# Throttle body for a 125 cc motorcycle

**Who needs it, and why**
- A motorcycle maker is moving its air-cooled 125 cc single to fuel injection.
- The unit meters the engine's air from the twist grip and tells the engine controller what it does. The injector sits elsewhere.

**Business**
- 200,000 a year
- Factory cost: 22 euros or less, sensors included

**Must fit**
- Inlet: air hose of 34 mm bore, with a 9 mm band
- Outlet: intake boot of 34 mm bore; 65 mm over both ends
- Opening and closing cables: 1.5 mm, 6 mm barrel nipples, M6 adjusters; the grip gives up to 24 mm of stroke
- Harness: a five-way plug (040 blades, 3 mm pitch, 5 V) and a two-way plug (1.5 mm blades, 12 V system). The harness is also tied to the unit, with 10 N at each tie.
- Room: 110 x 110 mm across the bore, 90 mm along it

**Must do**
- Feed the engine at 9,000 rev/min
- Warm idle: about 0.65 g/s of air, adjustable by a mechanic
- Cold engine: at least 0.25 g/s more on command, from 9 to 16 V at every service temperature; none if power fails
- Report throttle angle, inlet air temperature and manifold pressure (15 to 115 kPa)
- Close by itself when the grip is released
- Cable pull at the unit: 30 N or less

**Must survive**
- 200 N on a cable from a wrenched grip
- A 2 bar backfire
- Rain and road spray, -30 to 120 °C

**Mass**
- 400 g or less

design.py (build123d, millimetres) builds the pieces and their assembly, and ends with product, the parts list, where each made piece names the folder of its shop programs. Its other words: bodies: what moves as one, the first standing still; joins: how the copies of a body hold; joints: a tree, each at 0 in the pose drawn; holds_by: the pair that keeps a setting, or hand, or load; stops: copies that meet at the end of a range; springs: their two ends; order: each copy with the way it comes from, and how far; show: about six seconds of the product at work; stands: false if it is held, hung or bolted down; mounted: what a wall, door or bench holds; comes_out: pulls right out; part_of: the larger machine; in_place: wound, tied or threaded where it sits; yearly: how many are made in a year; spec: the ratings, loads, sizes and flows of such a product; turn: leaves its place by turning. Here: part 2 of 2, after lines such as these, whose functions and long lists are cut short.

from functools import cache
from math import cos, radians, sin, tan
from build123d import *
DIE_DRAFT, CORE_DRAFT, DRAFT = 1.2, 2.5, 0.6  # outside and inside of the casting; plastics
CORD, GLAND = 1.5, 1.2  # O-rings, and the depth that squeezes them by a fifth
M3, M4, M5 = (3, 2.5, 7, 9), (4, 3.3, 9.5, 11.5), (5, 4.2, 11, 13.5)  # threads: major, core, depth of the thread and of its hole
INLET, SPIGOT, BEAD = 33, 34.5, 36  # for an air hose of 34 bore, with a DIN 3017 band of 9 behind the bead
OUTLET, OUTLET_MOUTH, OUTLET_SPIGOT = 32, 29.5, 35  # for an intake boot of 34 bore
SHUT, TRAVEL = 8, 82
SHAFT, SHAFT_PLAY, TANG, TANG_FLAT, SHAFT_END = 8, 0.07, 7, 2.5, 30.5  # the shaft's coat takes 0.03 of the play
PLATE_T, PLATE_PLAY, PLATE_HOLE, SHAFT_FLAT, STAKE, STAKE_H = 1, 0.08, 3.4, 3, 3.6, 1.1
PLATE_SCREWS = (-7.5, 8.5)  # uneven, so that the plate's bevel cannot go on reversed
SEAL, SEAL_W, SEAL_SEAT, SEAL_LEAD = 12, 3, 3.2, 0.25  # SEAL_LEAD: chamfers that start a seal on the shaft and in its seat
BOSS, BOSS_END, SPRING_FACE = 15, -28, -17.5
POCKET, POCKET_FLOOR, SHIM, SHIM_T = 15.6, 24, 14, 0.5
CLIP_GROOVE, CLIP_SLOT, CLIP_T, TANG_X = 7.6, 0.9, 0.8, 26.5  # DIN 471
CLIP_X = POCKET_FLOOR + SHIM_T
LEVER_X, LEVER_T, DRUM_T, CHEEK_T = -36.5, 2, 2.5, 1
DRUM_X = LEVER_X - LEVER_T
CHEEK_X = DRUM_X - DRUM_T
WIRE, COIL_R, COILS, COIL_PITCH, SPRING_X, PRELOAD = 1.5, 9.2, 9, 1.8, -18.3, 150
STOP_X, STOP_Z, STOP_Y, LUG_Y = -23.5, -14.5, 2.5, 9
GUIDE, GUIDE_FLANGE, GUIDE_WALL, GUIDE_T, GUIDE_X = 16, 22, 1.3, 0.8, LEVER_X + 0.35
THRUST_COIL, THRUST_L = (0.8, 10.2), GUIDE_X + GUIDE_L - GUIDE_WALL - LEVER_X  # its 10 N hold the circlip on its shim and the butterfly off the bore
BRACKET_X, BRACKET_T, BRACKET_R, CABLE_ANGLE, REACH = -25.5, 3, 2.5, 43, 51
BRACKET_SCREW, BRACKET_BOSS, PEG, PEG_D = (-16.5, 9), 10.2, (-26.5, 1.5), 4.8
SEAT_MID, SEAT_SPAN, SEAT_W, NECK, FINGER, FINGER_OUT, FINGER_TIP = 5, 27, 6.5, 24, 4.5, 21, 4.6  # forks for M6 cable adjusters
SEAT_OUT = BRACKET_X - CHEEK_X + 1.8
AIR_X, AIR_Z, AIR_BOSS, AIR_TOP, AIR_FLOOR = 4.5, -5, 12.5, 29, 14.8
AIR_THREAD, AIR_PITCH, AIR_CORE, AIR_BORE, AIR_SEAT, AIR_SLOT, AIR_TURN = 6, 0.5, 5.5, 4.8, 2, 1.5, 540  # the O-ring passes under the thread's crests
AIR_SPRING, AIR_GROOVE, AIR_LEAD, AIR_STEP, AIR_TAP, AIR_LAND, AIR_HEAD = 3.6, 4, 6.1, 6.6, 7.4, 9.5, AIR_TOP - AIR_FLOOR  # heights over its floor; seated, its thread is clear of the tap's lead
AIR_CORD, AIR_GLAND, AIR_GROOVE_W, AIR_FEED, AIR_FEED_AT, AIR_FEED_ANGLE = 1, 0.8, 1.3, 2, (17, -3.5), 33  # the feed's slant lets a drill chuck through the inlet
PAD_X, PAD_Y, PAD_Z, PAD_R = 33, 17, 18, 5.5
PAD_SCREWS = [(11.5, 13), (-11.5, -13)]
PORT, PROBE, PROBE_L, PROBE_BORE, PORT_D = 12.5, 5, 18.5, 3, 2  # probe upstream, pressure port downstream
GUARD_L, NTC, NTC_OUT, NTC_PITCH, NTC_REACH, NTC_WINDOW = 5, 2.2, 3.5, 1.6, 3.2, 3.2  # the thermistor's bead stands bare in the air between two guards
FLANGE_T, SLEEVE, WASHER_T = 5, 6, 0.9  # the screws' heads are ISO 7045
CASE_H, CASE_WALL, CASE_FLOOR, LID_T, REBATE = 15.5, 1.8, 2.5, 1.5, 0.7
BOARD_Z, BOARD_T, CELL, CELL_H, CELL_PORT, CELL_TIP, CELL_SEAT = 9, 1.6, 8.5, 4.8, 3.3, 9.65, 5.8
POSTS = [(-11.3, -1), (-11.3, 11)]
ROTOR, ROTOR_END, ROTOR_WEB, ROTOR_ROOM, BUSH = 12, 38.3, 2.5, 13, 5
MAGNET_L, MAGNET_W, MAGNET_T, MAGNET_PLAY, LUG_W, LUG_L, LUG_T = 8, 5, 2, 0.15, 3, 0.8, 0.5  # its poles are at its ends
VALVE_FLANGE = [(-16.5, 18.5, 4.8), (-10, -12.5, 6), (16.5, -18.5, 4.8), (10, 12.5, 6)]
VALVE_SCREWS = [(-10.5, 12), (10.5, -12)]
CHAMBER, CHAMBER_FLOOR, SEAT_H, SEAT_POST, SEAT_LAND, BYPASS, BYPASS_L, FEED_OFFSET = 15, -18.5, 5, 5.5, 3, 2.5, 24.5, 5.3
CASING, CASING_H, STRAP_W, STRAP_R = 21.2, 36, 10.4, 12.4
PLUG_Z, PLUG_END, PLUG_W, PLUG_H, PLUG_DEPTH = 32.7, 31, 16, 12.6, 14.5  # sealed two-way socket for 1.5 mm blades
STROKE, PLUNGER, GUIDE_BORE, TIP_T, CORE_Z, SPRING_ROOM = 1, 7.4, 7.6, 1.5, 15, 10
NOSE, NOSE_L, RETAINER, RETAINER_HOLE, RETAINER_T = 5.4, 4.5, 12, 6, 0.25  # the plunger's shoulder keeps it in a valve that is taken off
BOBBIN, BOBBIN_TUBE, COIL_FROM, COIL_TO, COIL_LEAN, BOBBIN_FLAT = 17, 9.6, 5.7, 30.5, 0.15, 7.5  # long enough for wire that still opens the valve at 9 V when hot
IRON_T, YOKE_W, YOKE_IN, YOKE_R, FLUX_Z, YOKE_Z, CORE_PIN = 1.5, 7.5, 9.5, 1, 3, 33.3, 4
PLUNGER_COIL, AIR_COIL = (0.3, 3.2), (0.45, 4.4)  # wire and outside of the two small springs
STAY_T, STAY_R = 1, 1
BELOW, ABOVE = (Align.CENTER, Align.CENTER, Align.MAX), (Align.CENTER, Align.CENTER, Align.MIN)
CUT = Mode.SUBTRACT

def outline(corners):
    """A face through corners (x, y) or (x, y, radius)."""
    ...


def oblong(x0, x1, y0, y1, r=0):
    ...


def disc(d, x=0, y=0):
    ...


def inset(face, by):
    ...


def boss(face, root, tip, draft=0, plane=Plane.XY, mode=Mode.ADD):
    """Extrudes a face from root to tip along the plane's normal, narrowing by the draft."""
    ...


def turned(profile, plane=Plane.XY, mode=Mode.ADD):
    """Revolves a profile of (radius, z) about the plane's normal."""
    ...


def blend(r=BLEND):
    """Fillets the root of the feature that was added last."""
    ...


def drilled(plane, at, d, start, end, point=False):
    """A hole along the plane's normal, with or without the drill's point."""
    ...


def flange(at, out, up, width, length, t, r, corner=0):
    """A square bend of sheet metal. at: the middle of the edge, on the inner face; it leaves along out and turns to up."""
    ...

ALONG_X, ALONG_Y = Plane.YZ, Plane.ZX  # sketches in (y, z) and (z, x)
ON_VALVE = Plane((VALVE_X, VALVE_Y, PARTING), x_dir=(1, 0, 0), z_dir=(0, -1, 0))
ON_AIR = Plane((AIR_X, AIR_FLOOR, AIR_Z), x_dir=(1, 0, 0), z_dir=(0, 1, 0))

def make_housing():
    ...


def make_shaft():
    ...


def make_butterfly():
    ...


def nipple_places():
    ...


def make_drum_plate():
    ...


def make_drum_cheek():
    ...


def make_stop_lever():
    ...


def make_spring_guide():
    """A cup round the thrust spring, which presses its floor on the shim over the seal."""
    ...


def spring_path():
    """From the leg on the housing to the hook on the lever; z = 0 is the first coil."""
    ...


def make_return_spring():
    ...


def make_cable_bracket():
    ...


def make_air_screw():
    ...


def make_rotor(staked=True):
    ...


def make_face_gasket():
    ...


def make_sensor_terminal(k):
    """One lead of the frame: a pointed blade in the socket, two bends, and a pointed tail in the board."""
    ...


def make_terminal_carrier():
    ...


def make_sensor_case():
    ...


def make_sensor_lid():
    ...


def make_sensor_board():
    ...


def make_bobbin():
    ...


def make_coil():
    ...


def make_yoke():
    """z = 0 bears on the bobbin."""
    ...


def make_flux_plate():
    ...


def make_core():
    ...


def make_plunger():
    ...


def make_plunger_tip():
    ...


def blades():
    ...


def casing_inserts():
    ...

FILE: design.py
@cache
def casing_moulding():
    """The valve casing with the room of its inserts still filled."""
    w, low, high = PLUG_W / 2, PLUG_Z - PLUG_H / 2, PLUG_Z + PLUG_H / 2
    plug = oblong(-w, w, low, high, 4.5)
    with BuildPart() as strap:
        boss(oblong(-STRAP_W / 2, STRAP_W / 2, -STRAP_R, STRAP_R, 0.8), FLANGE_T, CASING_H, DRAFT)
        with BuildSketch(Plane.XZ):
            add(outline([(-STRAP_W / 2 + 0.2, CASING_H, 2), (-STRAP_W / 2 - 0.2, 0), (STRAP_W / 2 + 0.2, 0), (STRAP_W / 2 - 0.2, CASING_H, 2)]))
        extrude(amount=STRAP_R, both=True, mode=Mode.INTERSECT)
    with BuildPart() as casing:
        # Body and socket: blended neck with two cored notches, guide ribs, latch
        boss(disc(CASING), FLANGE_T, high + 2, DRAFT)
        boss(plug, 5, PLUG_END, DRAFT, ALONG_X)
        blend(1)
        boss(outline([(-CASING, CASING_H), (13.3, CASING_H), (16, high + 2), (-CASING, high + 2)]), -CASING, CASING, plane=Plane.XZ, mode=CUT)
        for y0, y1 in ((-w - 1, -5.8), (5.8, w + 1)):
            boss(oblong(8.8, 12.8, y0, y1, 0.8), CASING_H, CASING_H - 2.2, mode=CUT)
        boss(oblong(-1.2, 1.2, low - 2, low + 1, 0.5), 8, PLUG_END - 1, DRAFT, ALONG_X)
        for y in (-2.8, 2.8):
            boss(oblong(16, PLUG_END - 0.5, y - 0.7, y + 0.7), high - 0.6, high + 2.3)
        boss(outline([(22, high - 0.5), (27, high - 0.5), (23, high + 1), (22, high + 1)]), -1, 1, plane=Plane.XZ)
        boss(inset(plug, 1.5), PLUG_END, PLUG_END - PLUG_DEPTH, DRAFT, ALONG_X, CUT)
        # Flange, strap over the yoke
        boss(outline(VALVE_FLANGE), 0, FLANGE_T, DRAFT)
        add(strap.part)
        # Face: pilot, O-ring groove, room for the plunger
        pilot = CHAMBER / 2 - 0.15
        turned([(RETAINER / 2, 0), (RETAINER / 2, -1.5), (pilot - 0.3, -1.5), (pilot, -1), (pilot, 0)])
        turned([(CHAMBER / 2, 0), (CHAMBER / 2 + 2, 0), (CHAMBER / 2 + 2, GLAND), (CHAMBER / 2, GLAND)], mode=CUT)
        for at in VALVE_SCREWS:
            drilled(Plane.XY, at, SLEEVE - 0.7, 0, FLANGE_T)
        drilled(Plane.XY, (0, 0), BOBBIN_TUBE - 1, 0, YOKE_Z)
        drilled(Plane.XY, (0, 0), BOBBIN_TUBE + 1, FLUX_Z, COIL_FROM)
    return casing.part


def make_valve_casing():
    with BuildPart() as casing:
        add(casing_moulding())
        add(casing_inserts(), mode=CUT)
    return casing.part


def make_harness_stay():
    """z = 0 lies on the valve's flange."""
    with BuildPart() as stay:
        boss(outline([(6, -10, 1), (6, -28.5, 1.5), (16, -28.5), (16, -19), (13.5, -19, 1), (13.5, -16.5, 1), (18, -16.5), (18, -3), (12.5, -3, 1.5)]), 0, STAY_T)
        drilled(Plane.XY, VALVE_SCREWS[1], 4.5, 0, STAY_T)
        flange((18, -9.75, 0), (1, 0, 0), (0, 0, -1), 13.5, 16, STAY_T, STAY_R, 1.5)
        flange((16, -23.75, STAY_T), (1, 0, 0), (0, 0, 1), 9.5, 11, STAY_T, STAY_R, 1.5)
    return stay.part


def make_coil_spring(wire, outer, length):
    return make_ring(outer, outer - 2 * wire, length)  # the room that its coils take


# Bought parts

def make_ring(outside, bore, height):
    with BuildPart() as ring:
        Cylinder(outside / 2, height, align=ABOVE)
        Hole(bore / 2)
    return ring.part


def make_sleeve():
    return make_ring(SLEEVE, 4.5, FLANGE_T)


def make_bush():
    return make_ring(BUSH, 3.2, ROTOR_WEB)  # its knurl is left off


def make_o_ring(bore, cord=CORD):
    with BuildPart() as ring:
        Torus((bore + cord) / 2, cord / 2)
    return ring.part


def make_retaining_ring():
    with BuildPart() as ring:  # its teeth bite the bore; they are drawn flat
        add(make_ring(RETAINER + 0.05, RETAINER_HOLE, RETAINER_T))
        with PolarLocations(RETAINER / 2, 6):
            Box(3, 1.5, 1, mode=CUT)
    return ring.part


def make_magnet():
    with BuildPart() as magnet:
        Box(MAGNET_L, MAGNET_W, MAGNET_T, align=ABOVE)
        chamfer(magnet.edges(), 0.15)
    return magnet.part


def make_pan_screw(d, length):
    head, height = {2.2: (4.2, 1.8), 3: (5.6, 2.4), 4: (8, 3.1)}[d]
    with BuildPart() as screw:
        Cylinder(head / 2, height, align=ABOVE)
        fillet(screw.edges().sort_by(Axis.Z)[-1], 0.55 * height)
        turned([(0, 0), (d / 2, 0), (d / 2, 0.12 * d - length), (0.38 * d, -length), (0, -length)])
        for turn in (0, 90):
            boss(outline([(-0.5 * d, height), (0.5 * d, height), (0, 0.2 * height)]), -0.1 * d, 0.1 * d, plane=Plane.XZ.rotated((0, 0, turn)), mode=CUT)
    return screw.part


def make_butterfly_screw():
    """Its tip stands 1.1 out of the shaft, and is spread with a cross punch."""
    grip = PLATE_T / 2 + SHAFT_FLAT
    tip = -grip - STAKE_H
    with BuildPart() as screw:
        add(make_pan_screw(M3[0], grip + STAKE_H / 2))
        boss(disc(STAKE), -grip, tip)
        for turn in (0, 90):
            boss(outline([(-0.35, tip), (0.35, tip), (0, tip + 0.6)]), -STAKE, STAKE, plane=Plane.XZ.rotated((0, 0, turn)), mode=CUT)
    return screw.part


def make_button_screw():
    with BuildPart() as screw:
        with BuildSketch(Plane.XZ):
            with BuildLine():
                Polyline((1.9, 2.75), (0, 2.75), (0, -12), (1.9, -12), (2.5, -11.4), (2.5, 0), (4.75, 0), (4.75, 0.4))
                RadiusArc((4.75, 0.4), (1.9, 2.75), -4.5)
            make_face()
        revolve(axis=Axis.Z)
        with BuildSketch(Plane.XY.offset(2.75)):
            RegularPolygon(1.5, 6, major_radius=False)
        extrude(amount=-2, mode=CUT)
    return screw.part


def make_stop_screw():
    with BuildPart() as screw:
        turned([(0, 0), (2, 0), (2, -11.5), (1.55, -12), (0, -12)])
        with BuildSketch():
            RegularPolygon(1, 6, major_radius=False)
        extrude(amount=-2.5, mode=CUT)
    return screw.part


def make_lock_nut():
    with BuildPart() as nut:
        with BuildSketch():
            RegularPolygon(3.5, 6, major_radius=False)
        extrude(amount=3.2)
        turned([(2, 0), (3.5, 0), (4.1, 0.4), (4.1, 2.8), (3.5, 3.2), (2, 3.2)], mode=Mode.INTERSECT)
    return nut.part


def make_spring_washer():
    with BuildPart() as washer:
        add(make_ring(7.6, 4.1, WASHER_T))
        with Locations(Location((3.8, 0, WASHER_T / 2), (30, 0, 0))):
            Box(3.8, 0.3, 4, mode=CUT)
    return washer.part


def make_shaft_seal():
    """Its open side faces outward, so that the engine's vacuum presses the lip on the shaft."""
    with BuildPart() as seal:
        turned([(4.4, 0), (SEAL / 2, 0), (SEAL / 2, SEAL_W), (5.3, SEAL_W), (5.3, 1), (4.9, 1), (4.6, 2.7), (3.9, 2.3), (4.4, 0.8)])
    return seal.part


def make_circlip():
    r = CLIP_GROOVE / 2
    with BuildPart() as clip:
        with BuildSketch():
            with Locations((0, 0.3)):
                Circle(r + 1.2)
            Rectangle(6.6, 8, align=(Align.CENTER, Align.MAX))
            Circle(r + 3.2, mode=Mode.INTERSECT)
            Circle(r, mode=CUT)
            Rectangle(1.8, 8, align=(Align.CENTER, Align.MAX), mode=CUT)
            with Locations((-2.1, -5.4), (2.1, -5.4)):
                Circle(0.6, mode=CUT)
        extrude(amount=CLIP_T)
    return clip.part


def make_pressure_cell():
    with BuildPart() as cell:
        Box(CELL, CELL, CELL_H, align=BELOW)
        Cylinder(CELL_PORT / 2, CELL_TIP, align=BELOW)
        drilled(Plane.XY, (0, 0), 1.2, -CELL_TIP, -CELL_H)
    return cell.part


def make_thermistor():
    """It drops through the board's window into the probe, and its hooked leads into their holes; z is the case's."""
    tip, top = -PROBE_L - NTC_OUT, BOARD_Z + BOARD_T + 1
    with BuildPart() as thermistor:
        for y in (-NTC_PITCH / 2, NTC_PITCH / 2):
            with BuildLine() as lead:
                FilletPolyline((0, y, tip), (0, y, top), (-NTC_REACH, y, top), (-NTC_REACH, y, BOARD_Z - 0.5), radius=0.6)
            with BuildSketch(Plane((0, y, tip))):
                Circle(0.15)
            sweep(path=lead.wire())
        with Locations((0, 0, tip)):
            Sphere(NTC / 2)
        boss(disc(PROBE_BORE - 0.55), -PROBE_L, 3 - PROBE_L)  # a plug on the leads, set in sealant, shuts the probe
    return thermistor.part


HOME = Pos(Z=OUTLET)
SENSOR, VALVE = HOME * ALONG_X.offset(PAD_X).location, HOME * ON_VALVE.location
AIR, STOP = HOME * ON_AIR.location, HOME * Pos(STOP_X, 0, STOP_Z) * Rot(X=-90)
FLIP = Rot(Y=180)


def on_shaft(x, turn=0):
    return HOME * ALONG_X.offset(x).location * Rot(Z=turn)


BRACKET = on_shaft(BRACKET_X, 180 - CABLE_ANGLE)

if __name__ == "__main__":
    m4_screw, spring_washer, sleeve, seal, shim = make_pan_screw(4, 14), make_spring_washer(), make_sleeve(), make_shaft_seal(), make_ring(SHIM, SHAFT, SHIM_T)
    flange_holes = [SENSOR * Pos(*at) for at in PAD_SCREWS] + [VALVE * Pos(*at) for at in VALVE_SCREWS]
    washer_places = [place * Pos(Z=FLANGE_T + extra) for place, extra in zip(flange_holes, (0, 0, 0, STAY_T))]
    assembly = Compound(children=[
        HOME * make_housing(),  # Housing-1
        on_shaft(BOSS_END + SEAL_W) * FLIP * seal,  # Shaft seal-1
        on_shaft(POCKET_FLOOR - SEAL_SEAT) * seal,  # Shaft seal-2

        on_shaft(0, -SHUT) * make_shaft(),  # Shaft-1
        HOME * Rot(X=-SHUT) * make_butterfly(),  # Butterfly-1
        *[HOME * Rot(X=-SHUT) * Pos(x, 0, -PLATE_T / 2) * FLIP * make_butterfly_screw() for x in PLATE_SCREWS],  # Butterfly screw, thread lock
        on_shaft(LEVER_X) * make_stop_lever(),  # Stop lever-1
        on_shaft(CHEEK_X) * make_drum_plate(),  # Drum plate-1
        on_shaft(CHEEK_X) * make_drum_cheek(),  # Drum cheek-1
        on_shaft(LEVER_X) * make_coil_spring(*THRUST_COIL, THRUST_L),  # Thrust spring-1
        on_shaft(GUIDE_X) * make_spring_guide(),  # Spring guide-1
        on_shaft(SPRING_X) * make_return_spring(),  # Return spring-1
        *[on_shaft(x) * shim for x in (POCKET_FLOOR, BOSS_END - SHIM_T)],  # Thrust washer
        on_shaft(CLIP_X) * make_circlip(),  # Circlip-1
        on_shaft(SHAFT_END, -SHUT) * make_rotor(),  # Rotor-1
        on_shaft(SHAFT_END) * make_bush(),  # Rotor bush-1
        on_shaft(ROTOR_END - LUG_T - MAGNET_T, -SHUT) * make_magnet(),  # Magnet-1
        on_shaft(SHAFT_END + ROTOR_WEB) * make_pan_screw(3, 8),  # Rotor screw, thread lock-1
        STOP * Pos(Z=STOP_Y + 12) * make_stop_screw(),  # Stop screw-1
        STOP * Pos(Z=LUG_Y) * make_lock_nut(),  # Lock nut-1
        BRACKET * make_cable_bracket(),  # Cable bracket-1
        on_shaft(BRACKET_X - BRACKET_T) * Pos(*BRACKET_SCREW) * FLIP * make_button_screw(),  # Bracket screw, thread lock-1
        AIR * make_air_screw(),  # Air screw-1
        AIR * make_coil_spring(*AIR_COIL, AIR_SPRING),  # Air screw spring-1
        AIR * Pos(Z=AIR_GROOVE + AIR_GROOVE_W / 2) * make_o_ring(3, AIR_CORD),  # Air screw O-ring FKM-1
        SENSOR * make_sensor_case(),  # Sensor case-1
        SENSOR * make_terminal_carrier(),  # Terminal carrier-1
        SENSOR * make_sensor_terminal(0),  # Supply terminal-1
        SENSOR * make_sensor_terminal(1),  # Pressure terminal-1
        SENSOR * make_sensor_terminal(2),  # Ground terminal-1
        SENSOR * make_sensor_terminal(3),  # Angle terminal-1
        SENSOR * make_sensor_terminal(4),  # Temperature terminal-1
        SENSOR * Pos(Z=BOARD_Z + BOARD_T) * FLIP * make_sensor_board(),  # Sensor board-1
        SENSOR * Pos(0, -PORT, BOARD_Z) * make_pressure_cell(),  # Pressure cell-1
        SENSOR * Pos(0, -PORT, BOARD_Z - CELL_H - 1.2) * make_o_ring(3.2, 1.6),  # Cell O-ring FKM-1
        SENSOR * Pos(0, PORT) * make_thermistor(),  # Thermistor-1
        *[SENSOR * Pos(*at, BOARD_Z + BOARD_T) * make_pan_screw(2.2, 6.5) for at in POSTS],  # Board screw
        SENSOR * Pos(Z=CASE_H - LID_T - 0.1) * make_sensor_lid(),  # Sensor lid-1
        SENSOR * Pos(Z=GLAND / 2) * make_face_gasket(),  # Face gasket-1
        VALVE * make_valve_casing(),  # Valve casing-1
        VALVE * make_bobbin(),  # Bobbin-1
        VALVE * make_coil(),  # Coil-1
        VALVE * Pos(Z=YOKE_Z) * make_yoke(),  # Yoke-1
        VALVE * Pos(Z=FLUX_Z) * make_flux_plate(),  # Flux plate-1
        VALVE * Pos(Z=CORE_Z) * make_core(),  # Core-1
        *[VALVE * blade for blade in blades()],  # Valve terminal
        VALVE * Pos(Z=TIP_T - SEAT_H) * make_plunger(),  # Plunger-1
        VALVE * Pos(Z=TIP_T - SEAT_H) * make_plunger_tip(),  # Plunger tip-1
        VALVE * Pos(Z=CORE_Z - STROKE - SPRING_ROOM) * make_coil_spring(*PLUNGER_COIL, SPRING_ROOM + STROKE),  # Plunger spring-1
        VALVE * Pos(Z=-RETAINER_T) * make_retaining_ring(),  # Retaining ring-1
        VALVE * Pos(Z=GLAND / 2) * make_o_ring(CHAMBER),  # Valve O-ring FKM-1
        VALVE * Pos(Z=FLANGE_T) * make_harness_stay(),  # Harness stay-1
        *[place * sleeve for place in flange_holes],  # Sleeve
        *[place * spring_washer for place in washer_places],  # Spring washer
        *[place * Pos(Z=WASHER_T) * m4_screw for place in washer_places],  # Flange screw
    ])


def made(name, material, finish, **more):
    return {name: {"folder": name.lower().replace(" ", "_"), "material": material, "finish": finish, **more}}


def bought(name, kind, **more):
    return {name: {"bought": kind, **more}}


def copies(*names):
    return [name + "-1" for name in names]


def put(way, travel, *names):
    return {"put": [n if n[-1].isdigit() or n[0] == "@" else n + "-1" for n in names], "from": way, "travel": travel}


def point(place):
    return list(place.position)


LEFT, RIGHT, FRONT, BACK = [-1, 0, 0], [1, 0, 0], [0, -1, 0], [0, 1, 0]
UNDER = [0, -sin(radians(SHUT)), -cos(radians(SHUT))]
TERMINALS = [f"{signal} terminal" for signal in ("Supply", "Pressure", "Ground", "Angle", "Temperature")]
BLACK, SPRING_WIRE, RUBBER = "#1d1e21 plastic", "stainless spring steel 301", "rubber FKM low-temperature"
PLATE_SCREW_COPIES = [f"Butterfly screw, thread lock-{k}" for k in (1, 2)]
CABLE_PULL = 200  # newtons, from a rider who wrenches the grip against the stop
NIPPLE_AT = on_shaft(DRUM_X - DRUM_T / 2) * nipple_places()[1]  # of the opening cable
MOUTHS = {"in": point(HOME * Pos(Z=INLET - 2)), "out": point(HOME * Pos(Z=2 - OUTLET))}

product = {
    "name": "Motorcycle throttle body",
    "yearly": 200000,
    "pieces": {
        **made("Housing", "aluminium A380", "#a4a7ab aluminium", threads=[
            {"male": False, "d": AIR_THREAD, "pitch": AIR_PITCH, "from": [AIR_X, AIR_TOP, AIR_Z], "to": [AIR_X, AIR_FLOOR + AIR_TAP, AIR_Z]},
            {"male": False, "d": M4[0], "pitch": 0.7, "from": [STOP_X, LUG_Y, STOP_Z], "to": [STOP_X, STOP_Y + 1, STOP_Z]}]),
        **made("Shaft", "steel 42CrMo4", "#232324 paint", set=True),  # quenched and tempered
        **made("Butterfly", "brass C260", "brass"),
        **made("Stop lever", "structural steel S355", "zinc steel"),
        **made("Drum plate", "steel DC01", "zinc steel"),
        **made("Drum cheek", "steel DC01", "#93a8a4 zinc steel"),
        **made("Spring guide", "PA6-GF30", "#dfe3da plastic"),
        **made("Thrust spring", SPRING_WIRE, "stainless steel"),
        **made("Return spring", SPRING_WIRE, "#94887e stainless steel"),
        **made("Rotor", "PBT-GF30", BLACK, set=True),
        **made("Cable bracket", "steel DC01", "#a7ab8e zinc steel"),
        **made("Air screw", "brass C360", "brass", threads=[{"male": True, "d": AIR_THREAD, "pitch": AIR_PITCH, "from": [0, 0, AIR_HEAD], "to": [0, 0, AIR_LAND]}]),
        **made("Air screw spring", SPRING_WIRE, "stainless steel"),
        **made("Sensor case", "PBT-GF30", BLACK),
        **{name: entry for t in TERMINALS for name, entry in made(t, "brass C260", "tin").items()},
        **made("Terminal carrier", "PBT-GF30", BLACK),
        **made("Sensor board", "FR4", "green"),
        **made("Sensor lid", "PBT-GF30", BLACK),
        **made("Face gasket", RUBBER, "black rubber"),
        **made("Valve casing", "PBT-GF30", BLACK),
        **made("Bobbin", "PBT-GF30", "#d8d2bf plastic"),
        **made("Yoke", "steel DC01", "zinc steel"),
        **made("Flux plate", "steel DC01", "zinc steel"),
        **made("Core", "cold-heading steel C10C", "zinc steel", set=True),
        **made("Plunger", "stainless steel 430", "stainless steel"),
        **made("Plunger tip", RUBBER, "black rubber"),
        **made("Plunger spring", SPRING_WIRE, "stainless steel"),
        **made("Valve terminal", "brass C260", "tin"),
        **made("Harness stay", "steel DC01", "zinc steel"),
        **bought("Shaft seal", "rotary shaft seal 8 x 12 x 3, low-temperature FKM", material=RUBBER, finish="black rubber", grams=0.4),
        **bought("Butterfly screw, thread lock", "ISO7045 M3x5", set=True),
        **bought("Thrust washer", "shim ring 8 x 14 x 0.5, stainless, DIN 988", material="stainless steel 304", finish="stainless steel", grams=0.4),
        **bought("Retaining ring", "self-locking retaining ring for a 12 bore, 6 hole, 0.25 thick", material=SPRING_WIRE, finish="stainless steel", grams=0.11, flexible=True),
        **bought("Circlip", "shaft circlip DIN 471 8 x 0.8, groove 7.6 x 0.9", material="spring steel", finish="blackened spring steel", grams=0.24, flexible=True),
        **bought("Rotor bush", "compression limiter M3, 3.2 x 5 x 2.5, knurled brass", material="brass C360", finish="brass", grams=0.25),
        **bought("Magnet", "block magnet 8 x 5 x 2, magnetised along its length, neodymium N35SH, 150 C", material="neodymium magnet", finish="nickel", grams=0.6),
        **bought("Rotor screw, thread lock", "ISO7045 M3x8", material="stainless steel 304", finish="stainless steel"),
        **bought("Stop screw", "ISO4026 M4x12", finish="zinc steel"),
        **bought("Lock nut", "ISO4032 M4"),
        **bought("Bracket screw, thread lock", "ISO7380 M5x12", finish="zinc steel"),
        **bought("Air screw O-ring FKM", "ORING 3x1", material=RUBBER),
        **bought("Cell O-ring FKM", "ORING 3.2x1.6", material=RUBBER),
        **bought("Valve O-ring FKM", "ORING 15x1.5", material=RUBBER),
        **bought("Pressure cell", "absolute pressure sensor MPXHZ6115AC6U with port, 15 to 115 kPa, 5 V", material="PPS", finish="black plastic", grams=0.6),
        **bought("Thermistor", "NTC thermistor 2k5, epoxy bead on insulated nickel-iron leads, 150 C", material="epoxy", finish="black plastic", grams=0.1),
        **bought("Board screw", "TAPPING 2.2x6.5"),
        **bought("Coil", "enamelled copper wire 0.224 mm, 1380 turns, 25 ohm, 12 V", material="copper", finish="copper", grams=20),  # bought as wire, wound here, drawn solid
        **bought("Sleeve", "compression limiter M4, 4.5 x 6 x 5, steel", material="zinc steel", finish="zinc steel", grams=0.5),
        **bought("Spring washer", "spring lock washer M4, DIN 127 B, 4.1 x 7.6 x 0.9", material="zinc steel", finish="zinc steel", grams=0.19),
        **bought("Flange screw", "ISO7045 M4x14"),
    },
    "bodies": {
        "frame": ["Housing-1"],
        "throttle": copies("Shaft", "Butterfly", "Stop lever", "Drum plate", "Drum cheek", "Thrust spring", "Spring guide", "Circlip", "Rotor", "Rotor bush", "Magnet", "Rotor screw, thread lock")
        + PLATE_SCREW_COPIES,
        "plunger": copies("Plunger", "Plunger tip"),
        "air screw": copies("Air screw", "Air screw O-ring FKM"),
    },
    "joins": [
        ["Shaft seal-1", "Housing-1", "press"], ["Shaft seal-2", "Housing-1", "press"],  # their rubber is oversize as sold and drawn as it sits
        ["Drum cheek-1", "Drum plate-1", "weld"], ["Stop lever-1", "Drum plate-1", "weld"],  # spot welded, the lever at both ends of its stop tab's root
        ["Circlip-1", "Shaft-1", "snap"],  # opened with pliers and let into its groove
        ["Shaft-1", "Drum cheek-1", "stake"], *[[screw, "Shaft-1", "stake"] for screw in PLATE_SCREW_COPIES],
        ["Rotor-1", "Magnet-1", "stake"], ["Rotor bush-1", "Rotor-1", "overmould"],
        *[[t, host, "overmould"] for t in copies(*TERMINALS) for host in ("Terminal carrier-1", "Sensor case-1")], ["Terminal carrier-1", "Sensor case-1", "overmould"],
        *[[t, "Sensor board-1", "solder"] for t in copies(*TERMINALS, "Pressure cell", "Thermistor")],
        ["Sensor lid-1", "Sensor case-1", "glue"], ["Thermistor-1", "Sensor case-1", "glue"],  # silicone sealant
        *[[f"Sleeve-{k}", host, "overmould"] for k, host in enumerate(["Sensor case-1"] * 2 + ["Valve casing-1"] * 2, 1)],
        ["Core-1", "Yoke-1", "stake"], ["Coil-1", "Bobbin-1", "linked"],
        *[[f"Valve terminal-{k}", other, how] for k in (1, 2) for other, how in (("Bobbin-1", "overmould"), ("Coil-1", "solder"), ("Valve casing-1", "overmould"))],
        *[[t, "Valve casing-1", "overmould"] for t in copies("Bobbin", "Coil", "Yoke", "Flux plate", "Core")],
        ["Plunger tip-1", "Plunger-1", "overmould"], ["Retaining ring-1", "Valve casing-1", "press"],
    ],
    "joints": [
        {"name": "throttle", "type": "hinge", "on": "frame", "moves": "throttle", "at": point(HOME), "axis": LEFT, "range": [0, TRAVEL]},
        {"name": "idle valve", "type": "slide", "on": "frame", "moves": "plunger", "at": point(VALVE), "axis": FRONT, "range": [0, STROKE]},
        {"name": "idle air", "type": "screw", "on": "frame", "moves": "air screw", "at": point(AIR), "axis": BACK, "pitch": AIR_PITCH, "range": [-AIR_TURN, (AIR_HEAD - AIR_LAND) / AIR_PITCH * 360],
         "holds_by": ["Air screw spring-1", "Air screw-1"], "comes_out": True},  # three turns from its seat set the idle; it is screwed right out for cleaning
    ],
    "stops": [
        {"joint": "throttle", "at": 0, "between": ["Stop lever-1", "Stop screw-1"]},
        {"joint": "throttle", "at": TRAVEL, "between": ["Stop lever-1", "Housing-1"]},
        {"joint": "idle air", "at": -AIR_TURN, "between": ["Air screw-1", "Housing-1"]},
        {"joint": "idle valve", "at": 0, "between": ["Plunger tip-1", "Housing-1"]},
        {"joint": "idle valve", "at": STROKE, "between": ["Plunger-1", "Core-1"]},
    ],
    "springs": [
        {"copy": "Return spring-1", "from": ["frame", point(on_shaft(SPRING_X) * Pos(spring_path() @ 0))], "to": ["throttle", point(on_shaft(SPRING_X) * Pos(spring_path() @ 1))]},
        {"copy": "Thrust spring-1", "from": ["throttle", point(on_shaft(LEVER_X))], "to": ["throttle", point(on_shaft(LEVER_X + THRUST_L))]},
        {"copy": "Plunger spring-1", "from": ["frame", point(VALVE * Pos(Z=CORE_Z))], "to": ["plunger", point(VALVE * Pos(Z=CORE_Z - STROKE - SPRING_ROOM))]},
        {"copy": "Air screw spring-1", "from": ["frame", point(AIR)], "to": ["air screw", point(AIR * Pos(Z=AIR_SPRING))]},
    ],
    "order": [  # a moulding is put on its inserts like a piece, and the return spring is wound up by PRELOAD as the spindle goes in
        {"put": ["Housing-1"]}, put(LEFT, 10, "Cable bracket"), put(LEFT, 25, "Bracket screw, thread lock"),
        # Each seal goes heel first over its own end of the shaft, and never passes the butterfly's seat; guide and shim press the first one home
        {"group": "spindle", "steps": [
            {"put": ["Shaft-1"]}, *[put(LEFT, 25, name) for name in ("Shaft seal", "Thrust washer-2", "Spring guide", "Thrust spring")],
            {"group": "drum", "steps": [{"put": ["Drum plate-1"]}, put(LEFT, 10, "Drum cheek"), put(RIGHT, 10, "Stop lever")]}, put(LEFT, 25, "@drum"),
            {**put(RIGHT, 75, "Return spring"), "turn": {"at": point(HOME), "axis": LEFT, "angle": 12}}]},
        put(LEFT, 75, "@spindle"), put(RIGHT, 20, "Shaft seal-2"), put(RIGHT, 15, "Thrust washer"), put(RIGHT, 15, "Circlip"),
        put([0, 0, -1], 40, "Butterfly"), put(UNDER, 40, *PLATE_SCREW_COPIES),  # the plate is centred with the circlip seated
        put(BACK, 25, "Stop screw"), put(BACK, 25, "Lock nut"),
        put(BACK, 20, "Air screw spring"),
        {"group": "needle", "steps": [{"put": ["Air screw-1"]}, put(FRONT, 10, "Air screw O-ring FKM")]}, put(BACK, 20, "@needle"),
        {"group": "rotor", "steps": [{"put": ["Rotor bush-1"]}, put(RIGHT, 10, "Rotor")]}, put(RIGHT, 15, "@rotor"), put(RIGHT, 20, "Rotor screw, thread lock"), put(RIGHT, 10, "Magnet"),
        {"group": "sensor", "steps": [
            {"put": copies(*TERMINALS) + ["Sleeve-1", "Sleeve-2"]}, put(RIGHT, 30, "Terminal carrier"), put(RIGHT, 30, "Sensor case"),
            {"group": "board", "steps": [{"put": ["Sensor board-1"]}, put(LEFT, 10, "Pressure cell"), put(LEFT, 10, "Cell O-ring FKM")]},
            put(RIGHT, 20, "@board"), put(RIGHT, 15, "Board screw-1", "Board screw-2"), put(RIGHT, 45, "Thermistor"), put(LEFT, 30, "Face gasket")]},
        put(RIGHT, 60, "@sensor"), put(RIGHT, 15, "Spring washer-1", "Spring washer-2"), put(RIGHT, 25, "Flange screw-1", "Flange screw-2"),
        put(RIGHT, 10, "Sensor lid"),  # after the angle chip is taught 0.6 V at the idle stop and 4.5 V at full throttle, on the pads that face the lid
        {"group": "valve", "steps": [
            {"put": ["Valve terminal-1", "Valve terminal-2", "Sleeve-3", "Sleeve-4"]}, put(LEFT, 10, "Bobbin"), {"put": ["Coil-1"], "in_place": "wound"}, put(BACK, 10, "Flux plate"),
            {"group": "iron", "steps": [{"put": ["Yoke-1"]}, put(BACK, 35, "Core")]}, put(FRONT, 35, "@iron"), put(FRONT, 40, "Valve casing"),
            put(BACK, 10, "Valve O-ring FKM"), put(BACK, 20, "Plunger spring"),
            {"group": "armature", "steps": [{"put": ["Plunger-1"]}, put(BACK, 5, "Plunger tip")]}, put(BACK, 20, "@armature"), put(BACK, 10, "Retaining ring")]},
        put(FRONT, 15, "@valve"), {"put": ["Harness stay-1"], "path": [[0, 0, -30]]}, put(FRONT, 40, "Spring washer-3", "Spring washer-4"), put(FRONT, 50, "Flange screw-3", "Flange screw-4"),
    ],
    "show": [
        {"move": {"idle valve": STROKE}, "seconds": 0.5}, {"move": {"throttle": 30}, "seconds": 1}, {"move": {"throttle": 0}, "seconds": 0.6},
        {"move": {"throttle": 66, "idle valve": 0}, "seconds": 2}, {"move": {"throttle": 45}, "seconds": 0.8}, {"move": {"throttle": 0}, "seconds": 1},
    ],
    "spec": {
        "grams": 345, "volts": 12, "watts": 6, "use": "motorcycle, outdoor", "celsius": [-30, 120], "ambient": 85,  # volts and watts are the valve's; the sensors take 5 V
        # The "motor" is the solenoid: it pulls with more than 5 N at 12 V and 3.8 N at 9 V across the open gap, against its spring, friction and 0.7 bar on the seat
        "work": [{"drive": "idle valve", "by": "motor", "out": "idle valve", "travel": STROKE, "newtons": 0.7, "rated": 5}],
        "loads": [{"on": "Drum plate-1", "newtons": CABLE_PULL, "at": point(NIPPLE_AT), "way": list(-NIPPLE_AT.y_axis.direction)},
                  {"in": "Housing-1", "bar": 2},  # a backfire
                  {"on": "Cable bracket-1", "newtons": CABLE_PULL, "at": point(BRACKET * Pos(REACH, SEAT_MID + SEAT_SPAN / 2 + SEAT_W / 2 + 1, -SEAT_OUT)), "way": list(-BRACKET.x_axis.direction)}],
        # A shut butterfly still passes a little air round its edge
        "flows": [{"of": "air", "bar": 0.8, **MOUTHS, "open": {"throttle": TRAVEL}, "shut": {"throttle": 0, "idle air": -AIR_TURN}, "bore": 9},
                  {"of": "air", "bar": 0.8, **MOUTHS, "open": {"idle valve": STROKE, "idle air": -AIR_TURN}, "shut": {"idle valve": 0, "idle air": -AIR_TURN}, "bore": 0.9}],
    },
    "stands": False, "mounted": ["Housing-1"], "part_of": "motorcycle engine",
}
